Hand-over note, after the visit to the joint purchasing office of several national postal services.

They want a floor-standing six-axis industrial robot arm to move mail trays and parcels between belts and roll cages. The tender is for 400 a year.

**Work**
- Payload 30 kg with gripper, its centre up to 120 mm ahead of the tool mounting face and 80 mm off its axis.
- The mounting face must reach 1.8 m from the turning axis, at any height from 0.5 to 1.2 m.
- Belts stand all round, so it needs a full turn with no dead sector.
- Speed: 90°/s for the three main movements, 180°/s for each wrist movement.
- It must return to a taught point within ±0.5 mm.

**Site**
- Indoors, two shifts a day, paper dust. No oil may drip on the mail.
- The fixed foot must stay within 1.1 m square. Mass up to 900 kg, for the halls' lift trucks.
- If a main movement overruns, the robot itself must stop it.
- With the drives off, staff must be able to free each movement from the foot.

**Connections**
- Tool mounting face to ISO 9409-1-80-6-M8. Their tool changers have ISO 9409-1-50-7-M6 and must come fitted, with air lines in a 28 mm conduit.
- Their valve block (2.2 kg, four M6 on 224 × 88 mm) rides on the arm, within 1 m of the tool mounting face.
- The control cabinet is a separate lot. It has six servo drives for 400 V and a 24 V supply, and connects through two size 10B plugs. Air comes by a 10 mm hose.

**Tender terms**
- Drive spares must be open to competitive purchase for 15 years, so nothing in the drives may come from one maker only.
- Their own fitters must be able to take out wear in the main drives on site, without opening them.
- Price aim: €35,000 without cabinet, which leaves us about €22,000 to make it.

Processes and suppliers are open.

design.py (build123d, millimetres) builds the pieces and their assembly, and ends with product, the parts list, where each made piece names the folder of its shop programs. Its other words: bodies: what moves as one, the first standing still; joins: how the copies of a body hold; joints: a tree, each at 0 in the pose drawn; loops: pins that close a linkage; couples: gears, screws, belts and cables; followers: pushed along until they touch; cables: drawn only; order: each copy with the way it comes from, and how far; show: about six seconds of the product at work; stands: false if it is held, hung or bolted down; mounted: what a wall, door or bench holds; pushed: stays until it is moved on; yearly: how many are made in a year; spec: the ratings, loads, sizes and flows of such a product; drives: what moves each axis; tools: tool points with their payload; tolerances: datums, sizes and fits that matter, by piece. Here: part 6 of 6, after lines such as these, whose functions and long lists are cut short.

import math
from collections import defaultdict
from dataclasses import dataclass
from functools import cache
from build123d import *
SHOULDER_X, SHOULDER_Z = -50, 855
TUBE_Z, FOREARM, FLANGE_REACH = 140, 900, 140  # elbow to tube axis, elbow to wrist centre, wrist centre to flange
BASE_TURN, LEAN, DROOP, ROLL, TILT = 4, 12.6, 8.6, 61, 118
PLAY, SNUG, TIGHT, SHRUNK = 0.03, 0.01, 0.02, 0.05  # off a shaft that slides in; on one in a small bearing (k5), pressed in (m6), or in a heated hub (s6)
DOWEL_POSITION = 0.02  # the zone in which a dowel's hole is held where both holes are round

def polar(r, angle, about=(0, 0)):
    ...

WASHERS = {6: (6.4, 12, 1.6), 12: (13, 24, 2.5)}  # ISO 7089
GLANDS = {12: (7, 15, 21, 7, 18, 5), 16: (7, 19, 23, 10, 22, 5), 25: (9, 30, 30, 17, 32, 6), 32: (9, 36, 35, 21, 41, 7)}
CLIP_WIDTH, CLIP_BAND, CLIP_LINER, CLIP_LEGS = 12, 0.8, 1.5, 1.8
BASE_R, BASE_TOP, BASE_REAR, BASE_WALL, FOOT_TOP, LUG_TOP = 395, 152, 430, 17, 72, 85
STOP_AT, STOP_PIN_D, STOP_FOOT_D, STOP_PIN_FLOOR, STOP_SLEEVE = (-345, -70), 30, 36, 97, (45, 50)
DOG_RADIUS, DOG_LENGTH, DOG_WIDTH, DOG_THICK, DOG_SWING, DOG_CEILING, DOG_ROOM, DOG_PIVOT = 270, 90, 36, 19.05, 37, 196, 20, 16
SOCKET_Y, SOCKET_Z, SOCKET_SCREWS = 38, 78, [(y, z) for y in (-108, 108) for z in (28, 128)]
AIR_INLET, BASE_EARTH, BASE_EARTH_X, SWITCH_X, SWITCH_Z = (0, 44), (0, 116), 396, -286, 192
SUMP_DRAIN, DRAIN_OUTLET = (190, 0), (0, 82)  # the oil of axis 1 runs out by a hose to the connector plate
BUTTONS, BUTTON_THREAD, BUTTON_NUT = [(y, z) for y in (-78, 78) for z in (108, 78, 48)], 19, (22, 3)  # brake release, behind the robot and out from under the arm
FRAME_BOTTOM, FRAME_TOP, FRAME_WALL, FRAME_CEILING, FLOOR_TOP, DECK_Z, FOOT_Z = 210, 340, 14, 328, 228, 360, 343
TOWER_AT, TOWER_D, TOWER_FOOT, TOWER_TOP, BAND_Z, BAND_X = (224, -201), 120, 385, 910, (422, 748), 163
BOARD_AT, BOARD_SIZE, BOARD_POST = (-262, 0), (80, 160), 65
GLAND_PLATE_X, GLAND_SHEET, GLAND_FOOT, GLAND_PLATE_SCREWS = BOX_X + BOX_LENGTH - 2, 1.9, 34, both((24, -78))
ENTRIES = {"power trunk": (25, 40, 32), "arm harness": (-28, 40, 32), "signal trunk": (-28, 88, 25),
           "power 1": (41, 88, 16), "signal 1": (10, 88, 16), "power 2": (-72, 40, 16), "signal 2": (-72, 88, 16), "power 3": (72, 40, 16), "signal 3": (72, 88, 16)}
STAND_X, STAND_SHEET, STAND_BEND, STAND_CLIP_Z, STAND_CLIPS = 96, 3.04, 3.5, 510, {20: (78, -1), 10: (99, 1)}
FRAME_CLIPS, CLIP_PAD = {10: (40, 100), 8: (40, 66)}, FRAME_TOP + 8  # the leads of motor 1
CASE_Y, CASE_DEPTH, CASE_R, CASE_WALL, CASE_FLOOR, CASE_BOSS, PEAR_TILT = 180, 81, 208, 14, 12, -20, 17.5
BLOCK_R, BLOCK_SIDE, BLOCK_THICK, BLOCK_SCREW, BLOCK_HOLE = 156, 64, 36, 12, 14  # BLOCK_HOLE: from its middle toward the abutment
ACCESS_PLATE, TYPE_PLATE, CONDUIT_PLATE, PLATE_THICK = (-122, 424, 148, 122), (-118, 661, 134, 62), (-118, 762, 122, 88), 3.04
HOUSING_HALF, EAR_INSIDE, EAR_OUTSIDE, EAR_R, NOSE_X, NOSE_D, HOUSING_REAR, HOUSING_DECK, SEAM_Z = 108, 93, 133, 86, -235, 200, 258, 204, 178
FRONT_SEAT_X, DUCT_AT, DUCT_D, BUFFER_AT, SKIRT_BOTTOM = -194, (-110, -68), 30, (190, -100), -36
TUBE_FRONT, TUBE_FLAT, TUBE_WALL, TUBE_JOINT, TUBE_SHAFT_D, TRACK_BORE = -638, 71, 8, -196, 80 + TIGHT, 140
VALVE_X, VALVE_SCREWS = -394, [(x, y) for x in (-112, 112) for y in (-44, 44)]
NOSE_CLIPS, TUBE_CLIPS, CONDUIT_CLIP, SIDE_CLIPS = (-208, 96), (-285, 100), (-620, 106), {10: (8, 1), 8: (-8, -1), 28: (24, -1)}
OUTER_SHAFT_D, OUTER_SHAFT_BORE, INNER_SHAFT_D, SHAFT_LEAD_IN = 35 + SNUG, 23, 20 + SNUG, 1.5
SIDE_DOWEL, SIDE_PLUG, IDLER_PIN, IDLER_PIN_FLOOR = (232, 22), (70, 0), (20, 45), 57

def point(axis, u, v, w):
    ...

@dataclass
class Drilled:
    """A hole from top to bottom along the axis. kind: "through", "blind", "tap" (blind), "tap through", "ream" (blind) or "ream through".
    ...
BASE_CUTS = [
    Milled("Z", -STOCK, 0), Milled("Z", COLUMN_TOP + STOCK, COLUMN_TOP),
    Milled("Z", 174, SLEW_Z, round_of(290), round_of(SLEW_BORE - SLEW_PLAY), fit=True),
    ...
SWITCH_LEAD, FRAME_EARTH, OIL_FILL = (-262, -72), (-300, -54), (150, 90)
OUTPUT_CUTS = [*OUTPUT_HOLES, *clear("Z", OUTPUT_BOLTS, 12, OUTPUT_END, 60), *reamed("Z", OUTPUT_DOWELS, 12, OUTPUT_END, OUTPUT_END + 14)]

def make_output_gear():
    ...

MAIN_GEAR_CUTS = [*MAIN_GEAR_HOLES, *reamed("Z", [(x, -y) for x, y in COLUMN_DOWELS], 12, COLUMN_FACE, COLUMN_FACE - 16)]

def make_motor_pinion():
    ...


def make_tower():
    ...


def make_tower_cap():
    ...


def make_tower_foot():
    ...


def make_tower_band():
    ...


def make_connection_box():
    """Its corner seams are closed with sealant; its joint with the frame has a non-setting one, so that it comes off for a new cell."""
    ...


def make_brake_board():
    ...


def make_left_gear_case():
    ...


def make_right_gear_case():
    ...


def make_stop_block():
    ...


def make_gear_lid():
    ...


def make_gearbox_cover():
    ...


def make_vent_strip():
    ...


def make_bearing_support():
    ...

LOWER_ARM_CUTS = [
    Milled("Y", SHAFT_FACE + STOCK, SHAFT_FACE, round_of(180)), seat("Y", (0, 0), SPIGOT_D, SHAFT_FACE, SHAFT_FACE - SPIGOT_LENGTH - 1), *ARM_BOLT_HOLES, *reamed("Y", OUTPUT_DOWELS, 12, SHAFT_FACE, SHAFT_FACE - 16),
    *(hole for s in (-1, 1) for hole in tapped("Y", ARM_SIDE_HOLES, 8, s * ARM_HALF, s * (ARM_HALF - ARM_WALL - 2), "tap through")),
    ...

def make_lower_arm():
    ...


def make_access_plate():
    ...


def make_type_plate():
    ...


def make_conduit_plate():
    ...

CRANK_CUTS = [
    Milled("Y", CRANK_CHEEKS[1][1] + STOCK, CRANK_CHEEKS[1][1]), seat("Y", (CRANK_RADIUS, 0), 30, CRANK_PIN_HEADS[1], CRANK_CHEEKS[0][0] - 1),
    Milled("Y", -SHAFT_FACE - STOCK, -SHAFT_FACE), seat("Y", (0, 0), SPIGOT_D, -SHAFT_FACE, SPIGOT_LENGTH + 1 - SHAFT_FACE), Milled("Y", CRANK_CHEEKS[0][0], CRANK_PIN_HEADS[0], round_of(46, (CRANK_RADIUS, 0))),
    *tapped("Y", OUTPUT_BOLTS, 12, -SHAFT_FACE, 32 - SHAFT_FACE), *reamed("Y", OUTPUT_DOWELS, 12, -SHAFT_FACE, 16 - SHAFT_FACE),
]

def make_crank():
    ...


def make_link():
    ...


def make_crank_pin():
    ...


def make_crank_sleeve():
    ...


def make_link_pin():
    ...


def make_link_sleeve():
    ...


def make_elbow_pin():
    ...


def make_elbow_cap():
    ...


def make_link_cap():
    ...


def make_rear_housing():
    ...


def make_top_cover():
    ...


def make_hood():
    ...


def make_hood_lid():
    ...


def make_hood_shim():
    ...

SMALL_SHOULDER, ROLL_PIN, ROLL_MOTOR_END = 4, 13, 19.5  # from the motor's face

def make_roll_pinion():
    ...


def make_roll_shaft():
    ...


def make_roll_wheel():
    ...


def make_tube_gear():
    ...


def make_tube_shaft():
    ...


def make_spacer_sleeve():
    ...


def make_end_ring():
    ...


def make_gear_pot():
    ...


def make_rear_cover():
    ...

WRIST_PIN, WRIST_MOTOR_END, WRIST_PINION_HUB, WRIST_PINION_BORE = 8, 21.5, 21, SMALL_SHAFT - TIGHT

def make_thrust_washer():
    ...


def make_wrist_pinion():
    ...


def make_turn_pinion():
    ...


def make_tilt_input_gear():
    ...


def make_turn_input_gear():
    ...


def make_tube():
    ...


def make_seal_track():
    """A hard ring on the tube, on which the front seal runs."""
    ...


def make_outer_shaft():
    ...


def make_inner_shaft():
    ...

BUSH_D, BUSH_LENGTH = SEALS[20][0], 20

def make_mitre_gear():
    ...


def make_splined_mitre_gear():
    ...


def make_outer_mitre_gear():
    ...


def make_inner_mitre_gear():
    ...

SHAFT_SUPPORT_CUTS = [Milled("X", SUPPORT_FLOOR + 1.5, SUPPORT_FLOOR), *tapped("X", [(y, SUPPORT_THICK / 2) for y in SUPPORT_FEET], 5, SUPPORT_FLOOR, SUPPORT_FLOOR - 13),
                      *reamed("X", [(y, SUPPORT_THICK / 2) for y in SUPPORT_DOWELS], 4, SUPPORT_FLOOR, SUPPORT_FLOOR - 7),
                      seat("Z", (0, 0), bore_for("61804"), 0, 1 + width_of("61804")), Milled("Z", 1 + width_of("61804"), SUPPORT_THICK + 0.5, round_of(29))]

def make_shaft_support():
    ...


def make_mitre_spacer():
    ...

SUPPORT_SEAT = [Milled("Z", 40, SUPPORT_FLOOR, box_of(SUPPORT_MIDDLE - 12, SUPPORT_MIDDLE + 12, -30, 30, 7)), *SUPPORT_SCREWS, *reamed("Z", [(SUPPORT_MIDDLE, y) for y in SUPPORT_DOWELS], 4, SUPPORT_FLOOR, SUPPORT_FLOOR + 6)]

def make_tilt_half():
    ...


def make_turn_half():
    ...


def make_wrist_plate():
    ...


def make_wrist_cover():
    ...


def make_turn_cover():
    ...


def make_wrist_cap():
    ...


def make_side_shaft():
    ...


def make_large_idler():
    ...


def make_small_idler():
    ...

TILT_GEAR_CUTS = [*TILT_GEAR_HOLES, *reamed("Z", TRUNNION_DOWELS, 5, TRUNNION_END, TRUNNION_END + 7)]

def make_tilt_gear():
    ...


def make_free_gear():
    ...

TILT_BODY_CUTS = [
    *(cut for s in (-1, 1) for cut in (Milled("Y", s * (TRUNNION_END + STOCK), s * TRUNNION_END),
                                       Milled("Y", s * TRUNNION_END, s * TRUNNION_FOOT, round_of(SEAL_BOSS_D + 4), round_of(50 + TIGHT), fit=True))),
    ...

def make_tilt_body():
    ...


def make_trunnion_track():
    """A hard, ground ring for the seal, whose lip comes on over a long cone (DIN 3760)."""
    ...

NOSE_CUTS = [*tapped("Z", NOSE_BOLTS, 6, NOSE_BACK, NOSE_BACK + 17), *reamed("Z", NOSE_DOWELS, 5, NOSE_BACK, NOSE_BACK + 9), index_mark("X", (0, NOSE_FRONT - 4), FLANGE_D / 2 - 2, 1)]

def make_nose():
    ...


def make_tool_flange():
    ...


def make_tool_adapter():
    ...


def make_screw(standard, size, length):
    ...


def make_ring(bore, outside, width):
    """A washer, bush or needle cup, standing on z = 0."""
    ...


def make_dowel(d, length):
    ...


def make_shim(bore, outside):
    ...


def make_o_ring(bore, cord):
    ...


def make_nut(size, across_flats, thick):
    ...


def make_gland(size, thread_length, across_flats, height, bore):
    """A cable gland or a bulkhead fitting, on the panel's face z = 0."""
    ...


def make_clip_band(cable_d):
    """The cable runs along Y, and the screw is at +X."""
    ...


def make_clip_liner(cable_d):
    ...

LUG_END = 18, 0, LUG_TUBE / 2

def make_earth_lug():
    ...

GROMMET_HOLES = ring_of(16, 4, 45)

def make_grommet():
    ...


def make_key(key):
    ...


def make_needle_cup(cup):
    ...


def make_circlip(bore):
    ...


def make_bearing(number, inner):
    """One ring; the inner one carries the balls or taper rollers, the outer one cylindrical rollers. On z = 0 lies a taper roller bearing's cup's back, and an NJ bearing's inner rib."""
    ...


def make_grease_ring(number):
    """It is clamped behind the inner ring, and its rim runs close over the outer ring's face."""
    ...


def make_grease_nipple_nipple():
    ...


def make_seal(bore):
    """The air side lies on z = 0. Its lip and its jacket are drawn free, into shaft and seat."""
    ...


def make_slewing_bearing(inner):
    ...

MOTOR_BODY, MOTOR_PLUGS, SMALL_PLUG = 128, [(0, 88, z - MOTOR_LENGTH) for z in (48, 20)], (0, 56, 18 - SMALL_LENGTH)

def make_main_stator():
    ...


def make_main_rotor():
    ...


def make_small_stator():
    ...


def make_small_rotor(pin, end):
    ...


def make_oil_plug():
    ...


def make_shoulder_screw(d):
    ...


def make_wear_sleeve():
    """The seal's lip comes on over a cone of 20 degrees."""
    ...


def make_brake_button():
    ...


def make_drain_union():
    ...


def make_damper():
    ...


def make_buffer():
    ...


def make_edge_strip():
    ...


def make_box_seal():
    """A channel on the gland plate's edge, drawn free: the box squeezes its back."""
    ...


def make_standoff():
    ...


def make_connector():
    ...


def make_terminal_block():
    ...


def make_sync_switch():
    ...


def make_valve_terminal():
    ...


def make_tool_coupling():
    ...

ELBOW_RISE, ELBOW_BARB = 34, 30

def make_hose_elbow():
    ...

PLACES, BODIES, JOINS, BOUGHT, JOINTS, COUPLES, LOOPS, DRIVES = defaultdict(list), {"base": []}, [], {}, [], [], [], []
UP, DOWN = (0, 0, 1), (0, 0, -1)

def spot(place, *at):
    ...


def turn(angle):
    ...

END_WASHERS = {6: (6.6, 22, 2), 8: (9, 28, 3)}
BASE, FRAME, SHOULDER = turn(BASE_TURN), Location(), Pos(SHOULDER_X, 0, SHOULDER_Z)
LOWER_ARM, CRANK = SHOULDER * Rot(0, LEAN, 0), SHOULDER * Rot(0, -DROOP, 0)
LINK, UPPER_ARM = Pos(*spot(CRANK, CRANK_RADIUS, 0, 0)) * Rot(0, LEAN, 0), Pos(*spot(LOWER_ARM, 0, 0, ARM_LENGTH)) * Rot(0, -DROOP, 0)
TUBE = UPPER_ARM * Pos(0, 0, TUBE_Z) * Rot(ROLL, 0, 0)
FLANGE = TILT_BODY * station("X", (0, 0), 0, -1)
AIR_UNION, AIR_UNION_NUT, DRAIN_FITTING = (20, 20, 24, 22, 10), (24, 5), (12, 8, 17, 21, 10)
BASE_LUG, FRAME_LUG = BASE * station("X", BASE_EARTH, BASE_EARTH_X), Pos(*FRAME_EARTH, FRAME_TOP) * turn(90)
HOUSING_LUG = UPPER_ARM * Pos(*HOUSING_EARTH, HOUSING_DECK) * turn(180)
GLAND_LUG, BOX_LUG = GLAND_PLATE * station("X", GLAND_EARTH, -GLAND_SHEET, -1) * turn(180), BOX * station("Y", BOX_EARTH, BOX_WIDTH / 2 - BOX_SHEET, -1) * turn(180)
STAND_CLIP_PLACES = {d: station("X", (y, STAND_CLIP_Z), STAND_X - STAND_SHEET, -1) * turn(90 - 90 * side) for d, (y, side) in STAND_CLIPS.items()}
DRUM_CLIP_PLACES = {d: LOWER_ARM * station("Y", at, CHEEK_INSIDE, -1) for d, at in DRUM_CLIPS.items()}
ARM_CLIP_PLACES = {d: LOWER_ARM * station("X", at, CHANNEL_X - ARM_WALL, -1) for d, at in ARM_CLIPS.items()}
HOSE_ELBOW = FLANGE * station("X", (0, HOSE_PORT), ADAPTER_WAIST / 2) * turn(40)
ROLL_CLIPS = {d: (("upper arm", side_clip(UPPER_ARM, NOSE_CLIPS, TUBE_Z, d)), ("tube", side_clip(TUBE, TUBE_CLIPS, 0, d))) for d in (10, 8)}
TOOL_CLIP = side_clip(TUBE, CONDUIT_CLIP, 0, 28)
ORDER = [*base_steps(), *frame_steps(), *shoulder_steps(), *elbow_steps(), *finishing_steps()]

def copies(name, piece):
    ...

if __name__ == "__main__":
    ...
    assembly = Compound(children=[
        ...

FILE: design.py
        *copies("Motor pinion", make_motor_pinion()),  # Motor pinion
        *copies("Brake board", make_brake_board()),  # Brake board
        *copies("Connection box", make_connection_box()),  # Connection box
        *copies("Right gear case", make_right_gear_case()),  # Right gear case
        *copies("Stop block", make_stop_block()),  # Stop block
        *copies("Output gear", make_output_gear()),  # Output gear
        *copies("Gear lid", make_gear_lid()),  # Gear lid
        *copies("Lower arm", make_lower_arm()),  # Lower arm
        *copies("Link", make_link()),  # Link

        *copies("Crank", make_crank()),  # Crank
        *copies("Crank pin", make_crank_pin()),  # Crank pin
        *copies("Crank sleeve", make_crank_sleeve()),  # Crank sleeve
        *copies("Left gear case", make_left_gear_case()),  # Left gear case
        *copies("Bearing support", make_bearing_support()),  # Bearing support
        *copies("Gearbox cover", make_gearbox_cover()),  # Gearbox cover
        *copies("Vent strip", make_vent_strip()),  # Vent strip
        *copies("Tower foot", make_tower_foot()),  # Tower foot
        *copies("Tower", make_tower()),  # Tower
        *copies("Tower band", make_tower_band()),  # Tower band
        *copies("Tower cap", make_tower_cap()),  # Tower cap
        *copies("Access plate", make_access_plate()),  # Access plate
        *copies("Type plate", make_type_plate()),  # Type plate
        *copies("Conduit plate", make_conduit_plate()),  # Conduit plate
        *copies("Gear pot", make_gear_pot()),  # Gear pot
        *copies("Rear housing", make_rear_housing()),  # Rear housing
        *copies("Tube gear", make_tube_gear()),  # Tube gear
        *copies("Tube", make_tube()),  # Tube
        *copies("Seal track", make_seal_track()),  # Seal track
        *copies("Tube shaft", make_tube_shaft()),  # Tube shaft
        *copies("Spacer sleeve", make_spacer_sleeve()),  # Spacer sleeve
        *copies("End ring", make_end_ring()),  # End ring
        *copies("Side shaft", make_side_shaft()),  # Side shaft
        *copies("Mitre gear", make_mitre_gear()),  # Mitre gear
        *copies("Tilt half", make_tilt_half()),  # Tilt half
        *copies("Tilt body", make_tilt_body()),  # Tilt body
        *copies("Trunnion track", make_trunnion_track()),  # Trunnion track
        *copies("Outer mitre gear", make_outer_mitre_gear()),  # Outer mitre gear
        *copies("Outer shaft", make_outer_shaft()),  # Outer shaft
        *copies("Inner shaft", make_inner_shaft()),  # Inner shaft
        *copies("Inner mitre gear", make_inner_mitre_gear()),  # Inner mitre gear
        *copies("Mitre spacer", make_mitre_spacer()),  # Mitre spacer
        *copies("Shaft support", make_shaft_support()),  # Shaft support
        *copies("Turn half", make_turn_half()),  # Turn half
        *copies("Splined mitre gear", make_splined_mitre_gear()),  # Splined mitre gear
        *copies("Free gear", make_free_gear()),  # Free gear
        *copies("Tilt gear", make_tilt_gear()),  # Tilt gear
        *copies("Wrist plate", make_wrist_plate()),  # Wrist plate
        *copies("Nose", make_nose()),  # Nose
        *copies("Tool flange", make_tool_flange()),  # Tool flange
        *copies("Wrist cap", make_wrist_cap()),  # Wrist cap
        *copies("Large idler", make_large_idler()),  # Large idler
        *copies("Wrist cover", make_wrist_cover()),  # Wrist cover
        *copies("Turn cover", make_turn_cover()),  # Turn cover
        *copies("Small idler", make_small_idler()),  # Small idler
        *copies("Tilt input gear", make_tilt_input_gear()),  # Tilt input gear
        *copies("Wrist pinion", make_wrist_pinion()),  # Wrist pinion
        *copies("Turn pinion", make_turn_pinion()),  # Turn pinion
        *copies("Thrust washer", make_thrust_washer()),  # Thrust washer
        *copies("Turn input gear", make_turn_input_gear()),  # Turn input gear
        *copies("Rear cover", make_rear_cover()),  # Rear cover
        *copies("Hood shim", make_hood_shim()),  # Hood shim
        *copies("Hood", make_hood()),  # Hood
        *copies("Roll shaft", make_roll_shaft()),  # Roll shaft
        *copies("Roll wheel", make_roll_wheel()),  # Roll wheel
        *copies("Hood lid", make_hood_lid()),  # Hood lid
        *copies("Roll pinion", make_roll_pinion()),  # Roll pinion
        *copies("Elbow pin", make_elbow_pin()),  # Elbow pin
        *copies("Elbow cap", make_elbow_cap()),  # Elbow cap
        *copies("Link pin", make_link_pin()),  # Link pin
        *copies("Link sleeve", make_link_sleeve()),  # Link sleeve
        *copies("Link cap", make_link_cap()),  # Link cap
        *copies("Top cover", make_top_cover()),  # Top cover
        *copies("Tool adapter", make_tool_adapter()),  # Tool adapter
        *copies("Air inlet", make_gland(*AIR_UNION)),  # Air inlet
        *copies("Bearing 3904 inner ring", make_bearing("3904", True)),  # Bearing 3904 inner ring
        *copies("Bearing 3904 outer ring", make_bearing("3904", False)),  # Bearing 3904 outer ring
        *copies("Bearing 6009 inner ring", make_bearing("6009", True)),  # Bearing 6009 inner ring
        *copies("Bearing 6009 outer ring", make_bearing("6009", False)),  # Bearing 6009 outer ring
        *copies("Bearing 16101 inner ring", make_bearing("16101", True)),  # Bearing 16101 inner ring
        *copies("Bearing 16101 outer ring", make_bearing("16101", False)),  # Bearing 16101 outer ring
        *copies("Bearing 30204 inner ring", make_bearing("30204", True)),  # Bearing 30204 inner ring
        *copies("Bearing 30204 outer ring", make_bearing("30204", False)),  # Bearing 30204 outer ring
        *copies("Bearing 32006 inner ring", make_bearing("32006", True)),  # Bearing 32006 inner ring
        *copies("Bearing 32006 outer ring", make_bearing("32006", False)),  # Bearing 32006 outer ring
        *copies("Bearing 32008 inner ring", make_bearing("32008", True)),  # Bearing 32008 inner ring
        *copies("Bearing 32008 outer ring", make_bearing("32008", False)),  # Bearing 32008 outer ring
        *copies("Bearing 32910 inner ring", make_bearing("32910", True)),  # Bearing 32910 inner ring
        *copies("Bearing 32910 outer ring", make_bearing("32910", False)),  # Bearing 32910 outer ring
        *copies("Bearing 32916 inner ring", make_bearing("32916", True)),  # Bearing 32916 inner ring
        *copies("Bearing 32916 outer ring", make_bearing("32916", False)),  # Bearing 32916 outer ring
        *copies("Bearing 32924 inner ring", make_bearing("32924", True)),  # Bearing 32924 inner ring
        *copies("Bearing 32924 outer ring", make_bearing("32924", False)),  # Bearing 32924 outer ring
        *copies("Bearing 61804 inner ring", make_bearing("61804", True)),  # Bearing 61804 inner ring
        *copies("Bearing 61804 outer ring", make_bearing("61804", False)),  # Bearing 61804 outer ring
        *copies("Bearing 61830 inner ring", make_bearing("61830", True)),  # Bearing 61830 inner ring
        *copies("Bearing 61830 outer ring", make_bearing("61830", False)),  # Bearing 61830 outer ring
        *copies("Bearing 61904 inner ring", make_bearing("61904", True)),  # Bearing 61904 inner ring
        *copies("Bearing 61904 outer ring", make_bearing("61904", False)),  # Bearing 61904 outer ring
        *copies("Bearing 61907 inner ring", make_bearing("61907", True)),  # Bearing 61907 inner ring
        *copies("Bearing 61907 outer ring", make_bearing("61907", False)),  # Bearing 61907 outer ring
        *copies("Bearing BS2-2205 inner ring", make_bearing("BS2-2205", True)),  # Bearing BS2-2205 inner ring
        *copies("Bearing BS2-2205 outer ring", make_bearing("BS2-2205", False)),  # Bearing BS2-2205 outer ring
        *copies("Bearing NJ202 inner ring", make_bearing("NJ202", True)),  # Bearing NJ202 inner ring
        *copies("Bearing NJ202 outer ring", make_bearing("NJ202", False)),  # Bearing NJ202 outer ring
        *copies("Bearing NKIB5905 inner ring", make_bearing("NKIB5905", True)),  # Bearing NKIB5905 inner ring
        *copies("Bearing NKIB5905 outer ring", make_bearing("NKIB5905", False)),  # Bearing NKIB5905 outer ring
        *copies("Block screw", make_shoulder_screw(BLOCK_SCREW)),  # Block screw
        *copies("Box seal", make_box_seal()),  # Box seal
        *copies("Brake button", make_brake_button()),  # Brake button
        *copies("Buffer", make_buffer()),  # Buffer
        *copies("Button screw M4x6", make_screw("ISO7380", 4, 6)),  # Button screw M4x6
        *copies("Button screw M4x8", make_screw("ISO7380", 4, 8)),  # Button screw M4x8
        *copies("Button screw M5x10", make_screw("ISO7380", 5, 10)),  # Button screw M5x10
        *copies("Button screw M5x12", make_screw("ISO7380", 5, 12)),  # Button screw M5x12
        *copies("Button screw M6x10", make_screw("ISO7380", 6, 10)),  # Button screw M6x10
        *copies("Cable gland M12", make_gland(12, *GLANDS[12][:4])),  # Cable gland M12
        *copies("Cable gland M16", make_gland(16, *GLANDS[16][:4])),  # Cable gland M16
        *copies("Cable gland M25", make_gland(25, *GLANDS[25][:4])),  # Cable gland M25
        *copies("Cable gland M32", make_gland(32, *GLANDS[32][:4])),  # Cable gland M32
        *copies("Cap screw M4x12", make_screw("ISO4762", 4, 12)),  # Cap screw M4x12
        *copies("Cap screw M4x30", make_screw("ISO4762", 4, 30)),  # Cap screw M4x30
        *copies("Cap screw M5x10", make_screw("ISO4762", 5, 10)),  # Cap screw M5x10
        *copies("Cap screw M5x12", make_screw("ISO4762", 5, 12)),  # Cap screw M5x12
        *copies("Cap screw M5x16", make_screw("ISO4762", 5, 16)),  # Cap screw M5x16
        *copies("Cap screw M5x20", make_screw("ISO4762", 5, 20)),  # Cap screw M5x20
        *copies("Cap screw M5x30", make_screw("ISO4762", 5, 30)),  # Cap screw M5x30
        *copies("Cap screw M5x50", make_screw("ISO4762", 5, 50)),  # Cap screw M5x50
        *copies("Cap screw M6x12", make_screw("ISO4762", 6, 12)),  # Cap screw M6x12
        *copies("Cap screw M6x14", make_screw("ISO4762", 6, 14)),  # Cap screw M6x14
        *copies("Cap screw M6x16", make_screw("ISO4762", 6, 16)),  # Cap screw M6x16
        *copies("Cap screw M6x20", make_screw("ISO4762", 6, 20)),  # Cap screw M6x20
        *copies("Cap screw M6x90", make_screw("ISO4762", 6, 90)),  # Cap screw M6x90
        *copies("Cap screw M8x12", make_screw("ISO4762", 8, 12)),  # Cap screw M8x12
        *copies("Cap screw M8x20", make_screw("ISO4762", 8, 20)),  # Cap screw M8x20
        *copies("Cap screw M8x25", make_screw("ISO4762", 8, 25)),  # Cap screw M8x25
        *copies("Cap screw M8x30", make_screw("ISO4762", 8, 30)),  # Cap screw M8x30
        *copies("Cap screw M8x55", make_screw("ISO4762", 8, 55)),  # Cap screw M8x55
        *copies("Cap screw M8x60", make_screw("ISO4762", 8, 60)),  # Cap screw M8x60
        *copies("Cap screw M10x30", make_screw("ISO4762", 10, 30)),  # Cap screw M10x30
        *copies("Cap screw M10x35", make_screw("ISO4762", 10, 35)),  # Cap screw M10x35
        *copies("Cap screw M10x70", make_screw("ISO4762", 10, 70)),  # Cap screw M10x70
        *copies("Cap screw M10x90", make_screw("ISO4762", 10, 90)),  # Cap screw M10x90
        *copies("Cap screw M12x16", make_screw("ISO4762", 12, 16)),  # Cap screw M12x16
        *copies("Cap screw M12x35", make_screw("ISO4762", 12, 35)),  # Cap screw M12x35
        *copies("Cap screw M12x40", make_screw("ISO4762", 12, 40)),  # Cap screw M12x40
        *copies("Cap screw M12x45", make_screw("ISO4762", 12, 45)),  # Cap screw M12x45
        *copies("Cap screw M12x100", make_screw("ISO4762", 12, 100)),  # Cap screw M12x100
        *copies("Cap screw M12x120", make_screw("ISO4762", 12, 120)),  # Cap screw M12x120
        *copies("Cap screw M12x200", make_screw("ISO4762", 12, 200)),  # Cap screw M12x200
        *copies("Cap screw M16x45", make_screw("ISO4762", 16, 45)),  # Cap screw M16x45
        *copies("Cap screw M16x90", make_screw("ISO4762", 16, 90)),  # Cap screw M16x90
        *copies("Circlip", make_circlip(42)),  # Circlip
        *copies("Clip band 8", make_clip_band(8)),  # Clip band 8
        *copies("Clip band 10", make_clip_band(10)),  # Clip band 10
        *copies("Clip band 20", make_clip_band(20)),  # Clip band 20
        *copies("Clip band 28", make_clip_band(28)),  # Clip band 28
        *copies("Clip liner 8", make_clip_liner(8)),  # Clip liner 8
        *copies("Clip liner 10", make_clip_liner(10)),  # Clip liner 10
        *copies("Clip liner 20", make_clip_liner(20)),  # Clip liner 20
        *copies("Clip liner 28", make_clip_liner(28)),  # Clip liner 28
        *copies("Countersunk screw M5x16", make_screw("ISO10642", 5, 16)),  # Countersunk screw M5x16
        *copies("Countersunk screw M6x30", make_screw("ISO10642", 6, 30)),  # Countersunk screw M6x30
        *copies("Damper", make_damper()),  # Damper
        *copies("Dowel 4x12", make_dowel(4, 12)),  # Dowel 4x12
        *copies("Dowel 4x20", make_dowel(4, 20)),  # Dowel 4x20
        *copies("Dowel 5x16", make_dowel(5, 16)),  # Dowel 5x16
        *copies("Dowel 6x16", make_dowel(6, 16)),  # Dowel 6x16
        *copies("Dowel 6x24", make_dowel(6, 24)),  # Dowel 6x24
        *copies("Dowel 6x28", make_dowel(6, 28)),  # Dowel 6x28
        *copies("Dowel 6x32", make_dowel(6, 32)),  # Dowel 6x32
        *copies("Dowel 8x10", make_dowel(8, 10)),  # Dowel 8x10
        *copies("Dowel 8x16", make_dowel(8, 16)),  # Dowel 8x16
        *copies("Dowel 8x20", make_dowel(8, 20)),  # Dowel 8x20
        *copies("Dowel 10x24", make_dowel(10, 24)),  # Dowel 10x24
        *copies("Dowel 12x28", make_dowel(12, 28)),  # Dowel 12x28
        *copies("Dowel 12x36", make_dowel(12, 36)),  # Dowel 12x36
        *copies("Drain fitting", make_gland(*DRAIN_FITTING)),  # Drain fitting
        *copies("Drain union", make_drain_union()),  # Drain union
        *copies("Earth lug", make_earth_lug()),  # Earth lug
        *copies("Edge strip", make_edge_strip()),  # Edge strip
        *copies("Grease nipple", make_grease_nipple_nipple()),  # Grease nipple
        *copies("Grease ring 30204", make_grease_ring("30204")),  # Grease ring 30204
        *copies("Grease ring 32006", make_grease_ring("32006")),  # Grease ring 32006
        *copies("Grommet", make_grommet()),  # Grommet
        *copies("Hose elbow", make_hose_elbow()),  # Hose elbow
        *copies("Idler pin", make_dowel(IDLER_PIN[0] + TIGHT, IDLER_PIN[1])),  # Idler pin
        *copies("Key 5x5x16", make_key("5x5x16")),  # Key 5x5x16
        *copies("Key 6x6x16", make_key("6x6x16")),  # Key 6x6x16
        *copies("Key 6x6x20", make_key("6x6x20")),  # Key 6x6x20
        *copies("Key 8x7x20", make_key("8x7x20")),  # Key 8x7x20
        *copies("Key 8x7x40", make_key("8x7x40")),  # Key 8x7x40
        *copies("Key 10x8x25", make_key("10x8x25")),  # Key 10x8x25
        *copies("Key 22x14x22", make_key("22x14x22")),  # Key 22x14x22
        *copies("Large washer M6", make_ring(*END_WASHERS[6])),  # Large washer M6
        *copies("Large washer M8", make_ring(*END_WASHERS[8])),  # Large washer M8
        *copies("Link circlip", make_circlip(52)),  # Link circlip
        *copies("Locknut M16", make_nut(16, *GLANDS[16][4:])),  # Locknut M16
        *copies("Locknut M19", make_nut(BUTTON_THREAD, *BUTTON_NUT)),  # Locknut M19
        *copies("Locknut M20", make_nut(AIR_UNION[0], *AIR_UNION_NUT)),  # Locknut M20
        *copies("Locknut M25", make_nut(25, *GLANDS[25][4:])),  # Locknut M25
        *copies("Locknut M32", make_nut(32, *GLANDS[32][4:])),  # Locknut M32
        *copies("Main motor", make_main_stator()),  # Main motor
        *copies("Main motor rotor", make_main_rotor()),  # Main motor rotor
        *copies("Needle bearing HK1512", make_needle_cup("HK1512")),  # Needle bearing HK1512
        *copies("Needle bearing HK2012", make_needle_cup("HK2012")),  # Needle bearing HK2012
        *copies("Needle bearing HK2020", make_needle_cup("HK2020")),  # Needle bearing HK2020
        *copies("Nut M4", make_nut(4, 7, 3.2)),  # Nut M4
        *copies("Nut M5", make_nut(5, 8, 4.7)),  # Nut M5
        *copies("Nut M6", make_nut(6, 10, 5.2)),  # Nut M6
        *copies("O-ring 42x2", make_o_ring(42, 2)),  # O-ring 42x2
        *copies("O-ring 61x2", make_o_ring(61, 2)),  # O-ring 61x2
        *copies("O-ring 80x2", make_o_ring(80, 2)),  # O-ring 80x2
        *copies("O-ring 138x3.5", make_o_ring(138, 3.5)),  # O-ring 138x3.5
        *copies("Oil plug", make_oil_plug()),  # Oil plug
        *copies("Power connector", make_connector()),  # Power connector
        *copies("Roll motor rotor", make_small_rotor(ROLL_PIN, ROLL_MOTOR_END)),  # Roll motor rotor
        *copies("Shaft bush", make_ring(INNER_SHAFT_D + PLAY, BUSH_D, BUSH_LENGTH)),  # Shaft bush
        *copies("Shaft seal 20", make_seal(20)),  # Shaft seal 20
        *copies("Shaft seal 35", make_seal(35)),  # Shaft seal 35
        *copies("Shaft seal 40", make_seal(40)),  # Shaft seal 40
        *copies("Shaft seal 45", make_seal(45)),  # Shaft seal 45
        *copies("Shaft seal 52", make_seal(52)),  # Shaft seal 52
        *copies("Shaft seal 60", make_seal(60)),  # Shaft seal 60
        *copies("Shaft seal 80", make_seal(80)),  # Shaft seal 80
        *copies("Shaft seal 120", make_seal(120)),  # Shaft seal 120
        *copies("Shaft seal 150", make_seal(150)),  # Shaft seal 150
        *copies("Shaft seal 460", make_seal(460)),  # Shaft seal 460
        *copies("Shim 9x15", make_shim(9, 15)),  # Shim 9x15
        *copies("Shim 20x28", make_shim(20, 28)),  # Shim 20x28
        *copies("Shim 25x36", make_shim(25, 36)),  # Shim 25x36
        *copies("Shim 28x40", make_shim(28, 40)),  # Shim 28x40
        *copies("Shim 30x42", make_shim(30, 42)),  # Shim 30x42
        *copies("Shim 50x62", make_shim(50, 62)),  # Shim 50x62
        *copies("Shim 80x100", make_shim(80, 100)),  # Shim 80x100
        *copies("Shim 120x150", make_shim(120, 150)),  # Shim 120x150
        *copies("Shoulder screw", make_shoulder_screw(DOG_PIVOT)),  # Shoulder screw
        *copies("Signal connector", make_connector()),  # Signal connector
        *copies("Slewing bearing inner ring", make_slewing_bearing(True)),  # Slewing bearing inner ring
        *copies("Slewing bearing outer ring", make_slewing_bearing(False)),  # Slewing bearing outer ring
        *copies("Standoff", make_standoff()),  # Standoff
        *copies("Stop sleeve", make_ring(STOP_PIN_D - 0.4, *STOP_SLEEVE)),  # Stop sleeve
        *copies("Sync switch", make_sync_switch()),  # Sync switch
        *copies("Terminal block", make_terminal_block()),  # Terminal block
        *copies("Tool coupling", make_tool_coupling()),  # Tool coupling
        *copies("Valve terminal", make_valve_terminal()),  # Valve terminal
        *copies("Washer M6", make_ring(*WASHERS[6])),  # Washer M6
        *copies("Washer M12", make_ring(*WASHERS[12])),  # Washer M12
        *copies("Wear sleeve", make_wear_sleeve()),  # Wear sleeve
        *copies("Wrist motor", make_small_stator()),  # Wrist motor
        *copies("Wrist motor rotor", make_small_rotor(WRIST_PIN, WRIST_MOTOR_END)),  # Wrist motor rotor
    ])

ORANGE, STEEL, GEAR_STEEL, TOUGH_STEEL = "#e8591c paint", "bright steel", "case-hardening steel 16MnCr5", "alloy steel 42CrMo4"
MADE = {
    ("ductile iron", ORANGE): ["Base", "Frame floor", "Frame", "Crank", "Tilt body"],
    ("aluminium A356", ORANGE): ["Left gear case", "Right gear case", "Gear lid", "Lower arm", "Link", "Rear housing", "Top cover", "Gear pot", "Rear cover", "Tube", "Tilt half", "Turn half", "Wrist cover", "Turn cover"],
    ("aluminium A356", "cast aluminium"): ["Hood"],
    ("aluminium A356", "black paint"): ["Tower foot"],
    ("aluminium 6061-T6", "aluminium"): ["Hood lid", "Spacer sleeve"],
    ("aluminium 6061-T6", ORANGE): ["Wrist cap", "Tool adapter"],
    ("aluminium 5052-H32", "aluminium"): ["Type plate", "Conduit plate", "Wrist plate", "Foot plate", "Zero scale"],
    ("aluminium 5052-H32", ORANGE): ["Access plate", "Connector plate", "Front plate"],
    ("steel DC01", ORANGE): ["Connection box", "Gland plate", "Cable stand"],
    ("stainless steel 304", "stainless steel"): ["Tower band", "Hood shim"],
    ("phosphor bronze", "bronze"): ["Thrust washer"],
    (GEAR_STEEL, STEEL): ["Second shaft", "Second wheel", "First shaft", "First wheel", "Motor pinion", "Roll pinion", "Roll shaft", "Roll wheel", "Tube gear", "Wrist pinion", "Turn pinion", "Tilt input gear",
                          "Turn input gear", "Mitre gear", "Splined mitre gear", "Outer mitre gear", "Inner mitre gear", "Side shaft", "Large idler", "Small idler", "Tilt gear", "Free gear"],
    (TOUGH_STEEL, STEEL): ["Main gear", "Output gear", "Crank pin", "Link pin", "Elbow pin", "Seal track", "Trunnion track"],
    (TOUGH_STEEL, "blackened steel"): ["Tool flange"],
    ("steel C45", STEEL): ["Bearing support", "Mesh bush", "Setting bush", "Setting spindle", "Crank sleeve", "Link sleeve", "Tube shaft", "End ring", "Outer shaft", "Inner shaft", "Shaft support", "Mitre spacer"],
    ("steel C45", ORANGE): ["Nose"],
    ("steel C45", "blackened steel"): ["Stop dog"],
    ("structural steel S355", "blackened steel"): ["Stop pin"],
    ("TPU", "black rubber"): ["Stop block"],
    ("ABS", "#e8591c plastic"): ["Gearbox cover"],
    ("ABS", "black plastic"): ["Vent strip"],
    ("PVC", "black plastic"): ["Tower", "Tower cap"],
    ("acetal (POM)", "black plastic"): ["Elbow cap", "Link cap"],
    ("FR4", "green"): ["Brake board"],
}


def cable(d, *runs, finish="black rubber"):
    """Each run is a body, the place in which its points are given, and these points."""
    points = [(body, Vector(spot(place, *at))) for body, place, *ats in runs for at in ats]
    toward = lambda a, b: (b[1] - a[1]).normalized() if a is not b else Vector()
    ways = [(toward(a, b) + toward(b, c)).normalized() for a, b, c in zip(points[:1] + points, points, points[1:] + points[-1:])]
    return {"d": d, "finish": finish, "through": [[body, [round(v, 1) for v in at], [round(v, 3) for v in along]] for (body, at), along in zip(points, ways)]}


def entry(name):
    """A cable's way from beside the terminal block or the board, out through its gland."""
    y, z, size = ENTRIES[name]
    if z > BOARD_POST:
        start = [(-244, y, z - 13), (-222, y, z - 4)]
    else:
        start = [(-240, y, z)] if abs(y) < 60 else [(-252, 0.65 * y, z), (-228, 0.87 * y, z), (-205, y, z)]  # the outer ones pass the board's posts
    return [(u, v, FRAME_TOP + w) for u, v, w in (*start, *((GLAND_PLATE_X + out, y, z) for out in (0, GLANDS[size][2] - 3, GLANDS[size][2] + 3)))]


def through_clip(body, place, cable_d, way=1, grip=18):
    return body, place, *((0, way * y, cable_d / 2 + CLIP_LINER + CLIP_BAND) for y in (-grip, 0, grip))


def motor_lead(name, *runs):
    """Power, or brake and resolver, to a main motor."""
    kind, n = name.split()
    d, (_, out, level) = (10, MOTOR_PLUGS[0]) if kind == "power" else (8, MOTOR_PLUGS[1])
    plug = [(-50, out - 10, level), (-12, out - 12, level)] if n == "2" else [(0, out + 14, level), (0, out, level)]
    return cable(d, ("frame", FRAME, *entry(name)), *runs, ("frame", PLACES["Main motor"][int(n) - 1], *plug))


def on_frame(*points):
    return "frame", FRAME, *points


def trunk(d, side, name, *arch):
    """From its connector up through axis 1, where it twists between connector and gland."""
    return cable(d, ("base", BASE, (BASE_REAR + PLATE_THICK, side * SOCKET_Y, SOCKET_Z), (370, side * SOCKET_Y, SOCKET_Z), (200, side * 26, 48), (85, side * 14, 42), (24, side * 13, 68), (0, side * 13, 125), (0, side * 13, 170)),
                 on_frame((0, side * 13, 290), *arch, *entry(name)[::-1]))


def up_the_duct(hole):
    x, y = GROMMET_HOLES[hole]
    return [(DUCT_AT[0] + x, DUCT_AT[1] + y, z) for z in (48, 160, HOUSING_DECK, HOUSING_DECK + 8)]


def earth_wire(body, lug, *run):
    return cable(4.5, (body, lug, (LUG_END[0] - 4, 0, LUG_END[2]), (LUG_END[0] + 8, 0, LUG_END[2])), (body, *run), finish="#b8c830 plastic")


def over_the_case(angle, above, y):
    x, z = polar(CASE_R + above, angle, (SHOULDER_X, SHOULDER_Z))
    return x, y, z


def round_the_tube(d, approach, loop, end):
    """From the conduit to the valves. Between its two clips it stands out in a loop, long enough to wind half-way round the tube and on to the end of axis 4."""
    nose, tube = (through_clip(body, place, d, -SIDE_CLIPS[d][1], 9) for body, place in ROLL_CLIPS[d])
    return cable(d, ("upper arm", UPPER_ARM, *approach), nose, ("upper arm", UPPER_ARM, *loop), tube, ("tube", TUBE, *end))


def through_axis_2(d, *in_drum):
    """From the stand to the drum's cheek: a loop that is 50 longer than the arm takes on its forward stop, and bends no tighter than R75."""
    y = STAND_CLIPS[d][0]
    return (through_clip("frame", STAND_CLIP_PLACES[d], d, -STAND_CLIPS[d][1], 12), on_frame(*((x, y, z) for x, z in ((100, 565), (138, 599), (182, 626), (220, 659), (238, 688)))),
            ("lower arm", LOWER_ARM, *((x, y, z) for x, z in ((305, -31), (267, 5), (216, 17), (165, 7), (116, -14))), *in_drum), through_clip("lower arm", DRUM_CLIP_PLACES[d], d, 1, 12))


def button_lead(y, z):
    """Two cores from a brake button into the signal trunk."""
    over = [(352, y * 0.8, 0.3 * z + 76), (330, 10, 0.2 * z + 86), (312, -24, 0.1 * z + 80)] if y > 0 else [(350, y * 0.88, z), (322, y * 0.7, 0.5 * z + 34)]
    return cable(3, ("base", BASE, (BASE_REAR - 34, y, z), (BASE_REAR - 50, y, z), *over, (296, -38, 0.1 * z + 60)))


# Supply rails, all through the two connectors on the base, and from the cabinet except where a battery pack is named. The cabinet holds their fuses and the drives' current limits.
#   motor power, 3 x 400 V from the six servo drives, behind the motor contactors that the two-channel stop circuit opens;
#     8.4 A rated and 16 A peak for each of motors 1 to 3 (4 x 1.5 mm2), 1.4 A and 4.2 A for each of motors 4 to 6 (4 x 0.75 mm2);
#     power trunk > terminal block > motor leads, and > arm harness > one hybrid lead for each of motors 4 to 6
#   earth: power connector > a lug in the base; power trunk > terminal block > lugs on the frame, the box and its gland plate, and each main motor;
#     arm harness > a lug on the rear housing and motors 4 to 6
#   24 V DC, 3.6 A at most, from the cabinet's 10 A supply, or from a battery pack on the signal connector: signal trunk > brake board with its 5 A fuse > the six brakes (0.7 A main, 0.35 A wrist), which the
#     cabinet's brake relay or the buttons on the base release; the axis 1 sync switch; and, by the arm harness, the user's valves (0.4 A)
#   resolvers and thermal switches: screened pairs in the signal leads and the arm harness > one plug for each motor on the board, which reads the resolvers,
#     counts the motors' turns (from its cell when the cabinet is off) and reports by RS-485 in the signal trunk; the thermal switches lie in series
#   air, 6 bar: inlet on the base > hose > valve terminal > three tubes > tool coupling
# A cable ends where its jacket does: its single cores, and the air lines inside a conduit or the tool adapter, are not drawn
CLIPS_ON_FRAME = {d: through_clip("frame", Pos(*at, CLIP_PAD) * turn(90), d, -1) for d, at in FRAME_CLIPS.items()}
# Above their clips, harness and air hose lie in an open turn, which is drawn out when the upper arm swings up; the conduit slides out of the lower arm with them.
CONDUIT = ("lower arm", LOWER_ARM, (-62, -42, 670), (-56, -32, 745), (-66, -24, 812), (-98, -44, 905)), ("upper arm", UPPER_ARM, (DUCT_AT[0], -64, 48))
TOOL_CONDUIT = CONDUIT_CLIP[0] + 24, CONDUIT_CLIP[1] + 14 + CLIP_LINER + CLIP_BAND, SIDE_CLIPS[28][0]
CABLES = [
    trunk(20, 1, "power trunk", (-1, 13, 328), (-11, 13, 360), (-38, 15, 386), (-76, 18, 395), (-122, 23, 386)), trunk(15, -1, "signal trunk", (0, -13, 352), (-21, -15, 405), (-72, -21, 428), (-130, -27, 428)),
    motor_lead("power 1", on_frame((-125, 42, 419), (-70, 62, 384), (-20, 91, 360)), CLIPS_ON_FRAME[10], on_frame((100, 90, 362), (162, 60, 388), (204, 67, 452), (211, 47, 572), (231, 60, 595))),
    motor_lead("signal 1", on_frame((-125, 14, 426), (-72, 38, 400), (-20, 60, 363)), CLIPS_ON_FRAME[8], on_frame((100, 58, 362), (162, 32, 384), (196, 52, 454), (195, 40, 592), (227, 55, 623))),
    motor_lead("power 2", on_frame((-152, -70, 386), (-137, -66, 404), (-135, -63, 430), (-149, -62, 480))), motor_lead("signal 2", on_frame((-156, -74, 433), (-145, -79, 447), (-145, -86, 468), (-158, -90, 500))),
    motor_lead("power 3", on_frame((-146, 69, 385), (-120, 64, 405))), motor_lead("signal 3", on_frame((-156, 75, 424), (-140, 83, 417), (-125, 88, 416), (-112, 90, 422))),
    cable(5, on_frame((SWITCH_X - 15, -26, SWITCH_Z), (SWITCH_X - 14, -40, SWITCH_Z + 1), (-280, -64, 208), (*SWITCH_LEAD, 255), (*SWITCH_LEAD, 310), (*SWITCH_LEAD, 365), (*SWITCH_LEAD, FRAME_TOP + BOARD_POST))),
    cable(20, on_frame(*entry("arm harness"), (-130, -34, 379), (-70, -60, 378), (0, -64, 382), (54, -20, 392), (77, 40, 422), (80, 70, 462)), *through_axis_2(20, (65, 79, -27), (13, 84, -21), (-30, 93, 8)),
          ("lower arm", LOWER_ARM, (-48, 60, 170), (-46, 10, 255), (-8, -20, 340)), through_clip("lower arm", ARM_CLIP_PLACES[20], 20, -1, 12),
          ("lower arm", LOWER_ARM, (9, -18, 440), (9, -1, 471), (3, 55, 513), (-27, 79, 545), (-64, 72, 575), (-87, 37, 599), (-82, -14, 625)), *CONDUIT),
    cable(48, *CONDUIT, finish="black plastic"),
    cable(10, ("upper arm", UPPER_ARM, *up_the_duct(1), (-122, -59, 232), (-138, -51, 255), (-143, -48, 273))),
    cable(10, ("upper arm", UPPER_ARM, *up_the_duct(0), (-100, -62, 240), (-76, -61, 278), (-30, -60, 296), (90, -57, 300), (138, -48, 301))),
    cable(10, ("upper arm", UPPER_ARM, *up_the_duct(2), (-108, -76, 238), (-80, -78, 270), (-30, -78, 286), (160, -76, 296), (224, -44, 306), (234, 4, 306), (206, 35, 303), (160, 38, 301))),
    earth_wire("base", BASE_LUG, BASE, (403, 36, 114), (418, 44, 106), (BASE_REAR + PLATE_THICK, SOCKET_Y + 8, 98)), earth_wire("frame", FRAME_LUG, FRAME, (-298, -19, 347), (-292, -11, 354), (-284, -9, 360)),
    earth_wire("frame", BOX_LUG, FRAME, (-304, 84, 370), (-309, 66, 370), (-300, 46, 370), (-284, 40, 370)), earth_wire("frame", GLAND_LUG, FRAME, (-207, 16, 354), (-222, 12, 354), (-240, 12, 354)),
    earth_wire("upper arm", HOUSING_LUG, UPPER_ARM, (-72, -92, 211.5), (-82, -86.5, 222.6), (-91.4, -81.2, 227), (-100.5, -75.9, 222.6), *up_the_duct(3)[::-1]),
    *(button_lead(*at) for at in BUTTONS),
    # the drain hose of axis 1; air and valve lines
    cable(10, ("base", BASE, (*SUMP_DRAIN, 118), (SUMP_DRAIN[0] + 3, 0, 104), (208, 0, 86), (245, 0, 80), (BASE_REAR - AIR_UNION[1], *DRAIN_OUTLET))),
    cable(10, ("base", BASE, (BASE_REAR - AIR_UNION[1], *AIR_INLET), (370, *AIR_INLET), (230, 0, 50), (150, 0, 62), (90, 0, 72), (38, 0, 86), (19, 0, 125), (19, 0, 170)),
          on_frame((19, 0, 290), (19, 0, 350), (26, 16, 392), (52, 62, 426), (79, 93, 465)), *through_axis_2(10, (76, 101, -22), (34, 103, -14), (4, 103, 16)),
          ("lower arm", LOWER_ARM, (-14, 82, 165), (-22, 50, 255), (-2, 26, 340)), through_clip("lower arm", ARM_CLIP_PLACES[10], 10, -1, 12),
          ("lower arm", LOWER_ARM, (6, 29, 439), (-46, 45, 479), (-90, 5, 499), (-88, -63, 546), (-77, -72, 595), (-66, -62, 640), (-60, -56, 680))),
    round_the_tube(10, [(-116, -50, 38), (-124, -42, 33), (-150, 19, 3), (-144, 80, 14), (-136, 116, 81), (-157, 113, 129)],
                   [(-299, 134, 151), (-318, 199, 168), (-265, 250, 191), (-200, 244, 207), (-158, 200, 220), (-157, 122, 231), (-222, 56, 237)], [(-344, 114, 32), (-355, 109, 76), (-339, 83, 109), (VALVE_X + 70, 44, 120), (VALVE_X + 70, 32, 120)]),

    round_the_tube(8, [(-122, -58, 34), (-132, -52, 28), (-168, -3, -4), (-165, 59, 6), (-147, 102, 79), (-160, 109, 114)],
                   [(-269, 137, 130), (-267, 230, 129), (-211, 277, 156), (-170, 272, 187), (-144, 230, 222), (-174, 109, 241), (-233, 65, 231)], [(-345, 115, 3), (-379, 116, 52), (-379, 89, 90), (VALVE_X + 20, 58, 101), (VALVE_X + 20, 48, 101)]),
    *(cable(6, ("tube", TUBE, (VALVE_X - 126, y, TUBE_FLAT + 26), (VALVE_X - 156 + y / 3, y + 10, TUBE_FLAT + 30), (VALVE_X - 162 + y / 2.5, y / 4 + 70, TUBE_FLAT + 44 + y / 6), (VALVE_X - 122 + y / 3, 124, 100),
                (VALVE_X - 126 + y / 4, 136 - y / 6, 46 - y / 6), (*TOOL_CONDUIT[:2], TOOL_CONDUIT[2] - y / 4))) for y in (-24, 0, 24)),
    # The conduit to the tool hangs in a loop beside the wrist, which axes 5 and 6 take up.
    cable(28, through_clip("tube", TOOL_CLIP, 28, 1, 24), ("tube", TUBE, (-694, 127, -6), (-748, 173, -136), (-801, 257, -148), (-860, 293, -62)), ("tilt body", TUBE, (-914, 133, 76), (-899, 102, 106)),
          ("flange", HOSE_ELBOW, (0, -ELBOW_BARB - 20, ELBOW_RISE + 2), (0, -ELBOW_BARB, ELBOW_RISE))),
    # the user's spare hose, which lies over the left gearbox and feeds nothing
    cable(18, on_frame((-268, -262, 351), (-318, -214, 385), (-350, -176, 460), (-350, -167, 570), (-340, -167, 690), (-306, -169, 810),
                       *(over_the_case(*at) for at in ((160, 11, -186), (135, 13, -206), (109, 25, -234), (76, 22, -248), (55, 13, -232), (36, 13, -182))), (184, -122, 880), (190, -122, 740), (194, -106, 560), (206, -62, 410), (TOWER_AT[0], -136, 351))),
]


def close_holes(cuts, d):
    """A piece's reamed holes of this size are held to a close position, so that its round dowels all go in at once."""
    holes = [cut for cut in cuts if isinstance(cut, Drilled) and cut.kind.startswith("ream") and cut.d == d]
    return {"features": [{"at": [round(v, 3) for v in point(hole.axis, *hole.at, (hole.top + hole.bottom) / 2)], "d": d, "position": DOWEL_POSITION} for hole in holes]}


# Dowels that carry torque or stand close together have round holes in both pieces.
TOLERANCES = {
    "Base": close_holes(BASE_CUTS, 12), "Main gear": close_holes(MAIN_GEAR_CUTS, 12),
    "Output gear": close_holes(OUTPUT_CUTS, 12), "Lower arm": close_holes(LOWER_ARM_CUTS, 12), "Crank": close_holes(CRANK_CUTS, 12),
    "Tilt half": close_holes(SUPPORT_SEAT, 4), "Shaft support": close_holes(SHAFT_SUPPORT_CUTS, 4),
    "Tilt body": close_holes(TILT_BODY_CUTS, 5), "Tilt gear": close_holes(TILT_GEAR_CUTS, 5), "Nose": close_holes(NOSE_CUTS, 5),
    # Once the gearboxes stand in line on the third bearing, their dowel holes are reamed through each foot into the frame.
    "together": [["Frame", "Right gear case"], ["Frame", "Left gear case"]],
}


def pose(*angles, seconds):
    return {"move": {f"axis {n}": angle for n, angle in enumerate(angles, 1)}, "seconds": seconds}


product = {
    "name": "Six-axis industrial robot",
    "yearly": 400,
    "pieces": {**{name: {"folder": name.lower().replace(" ", "_"), "material": material, "finish": finish} for (material, finish), names in MADE.items() for name in names}, **BOUGHT},
    "bodies": BODIES,
    "joins": JOINS,
    "joints": JOINTS,
    "loops": LOOPS,
    "couples": COUPLES,
    "followers": [{"joint": "stop dog", "between": ["Stop dog-1", "Stop sleeve-1"], "pushed": True}],
    "drives": DRIVES,
    "tools": [{"on": "Tool flange-1", "at": spot(FLANGE, 0, 0, FLANGE_REACH), "payload_kg": 30}],
    "cables": CABLES,
    "order": ORDER,
    "tolerances": TOLERANCES,
    "show": [pose(-55, 35, -20, -ROLL, -180, 0, seconds=1.5), pose(-55, 58, -22, -ROLL, -164, 90, seconds=0.8), pose(0, 15, -30, 30, -TILT, 0, seconds=1.2),
             pose(60, 55, -20, -ROLL, -164, -120, seconds=1.4), pose(0, 0, 0, 0, 0, 0, seconds=1.5)],
    "spec": {"grams": 750000, "mates": [["Tool flange-1", "PCD 80"]], "volts": 400,  # the mass is an estimate
             "loads": [{"on": "Tool flange-1", "newtons": 450, "way": list(DOWN)}]},  # the payload, speeding up at half a g
    "stands": False,
    "mounted": ["Base-1"],
}
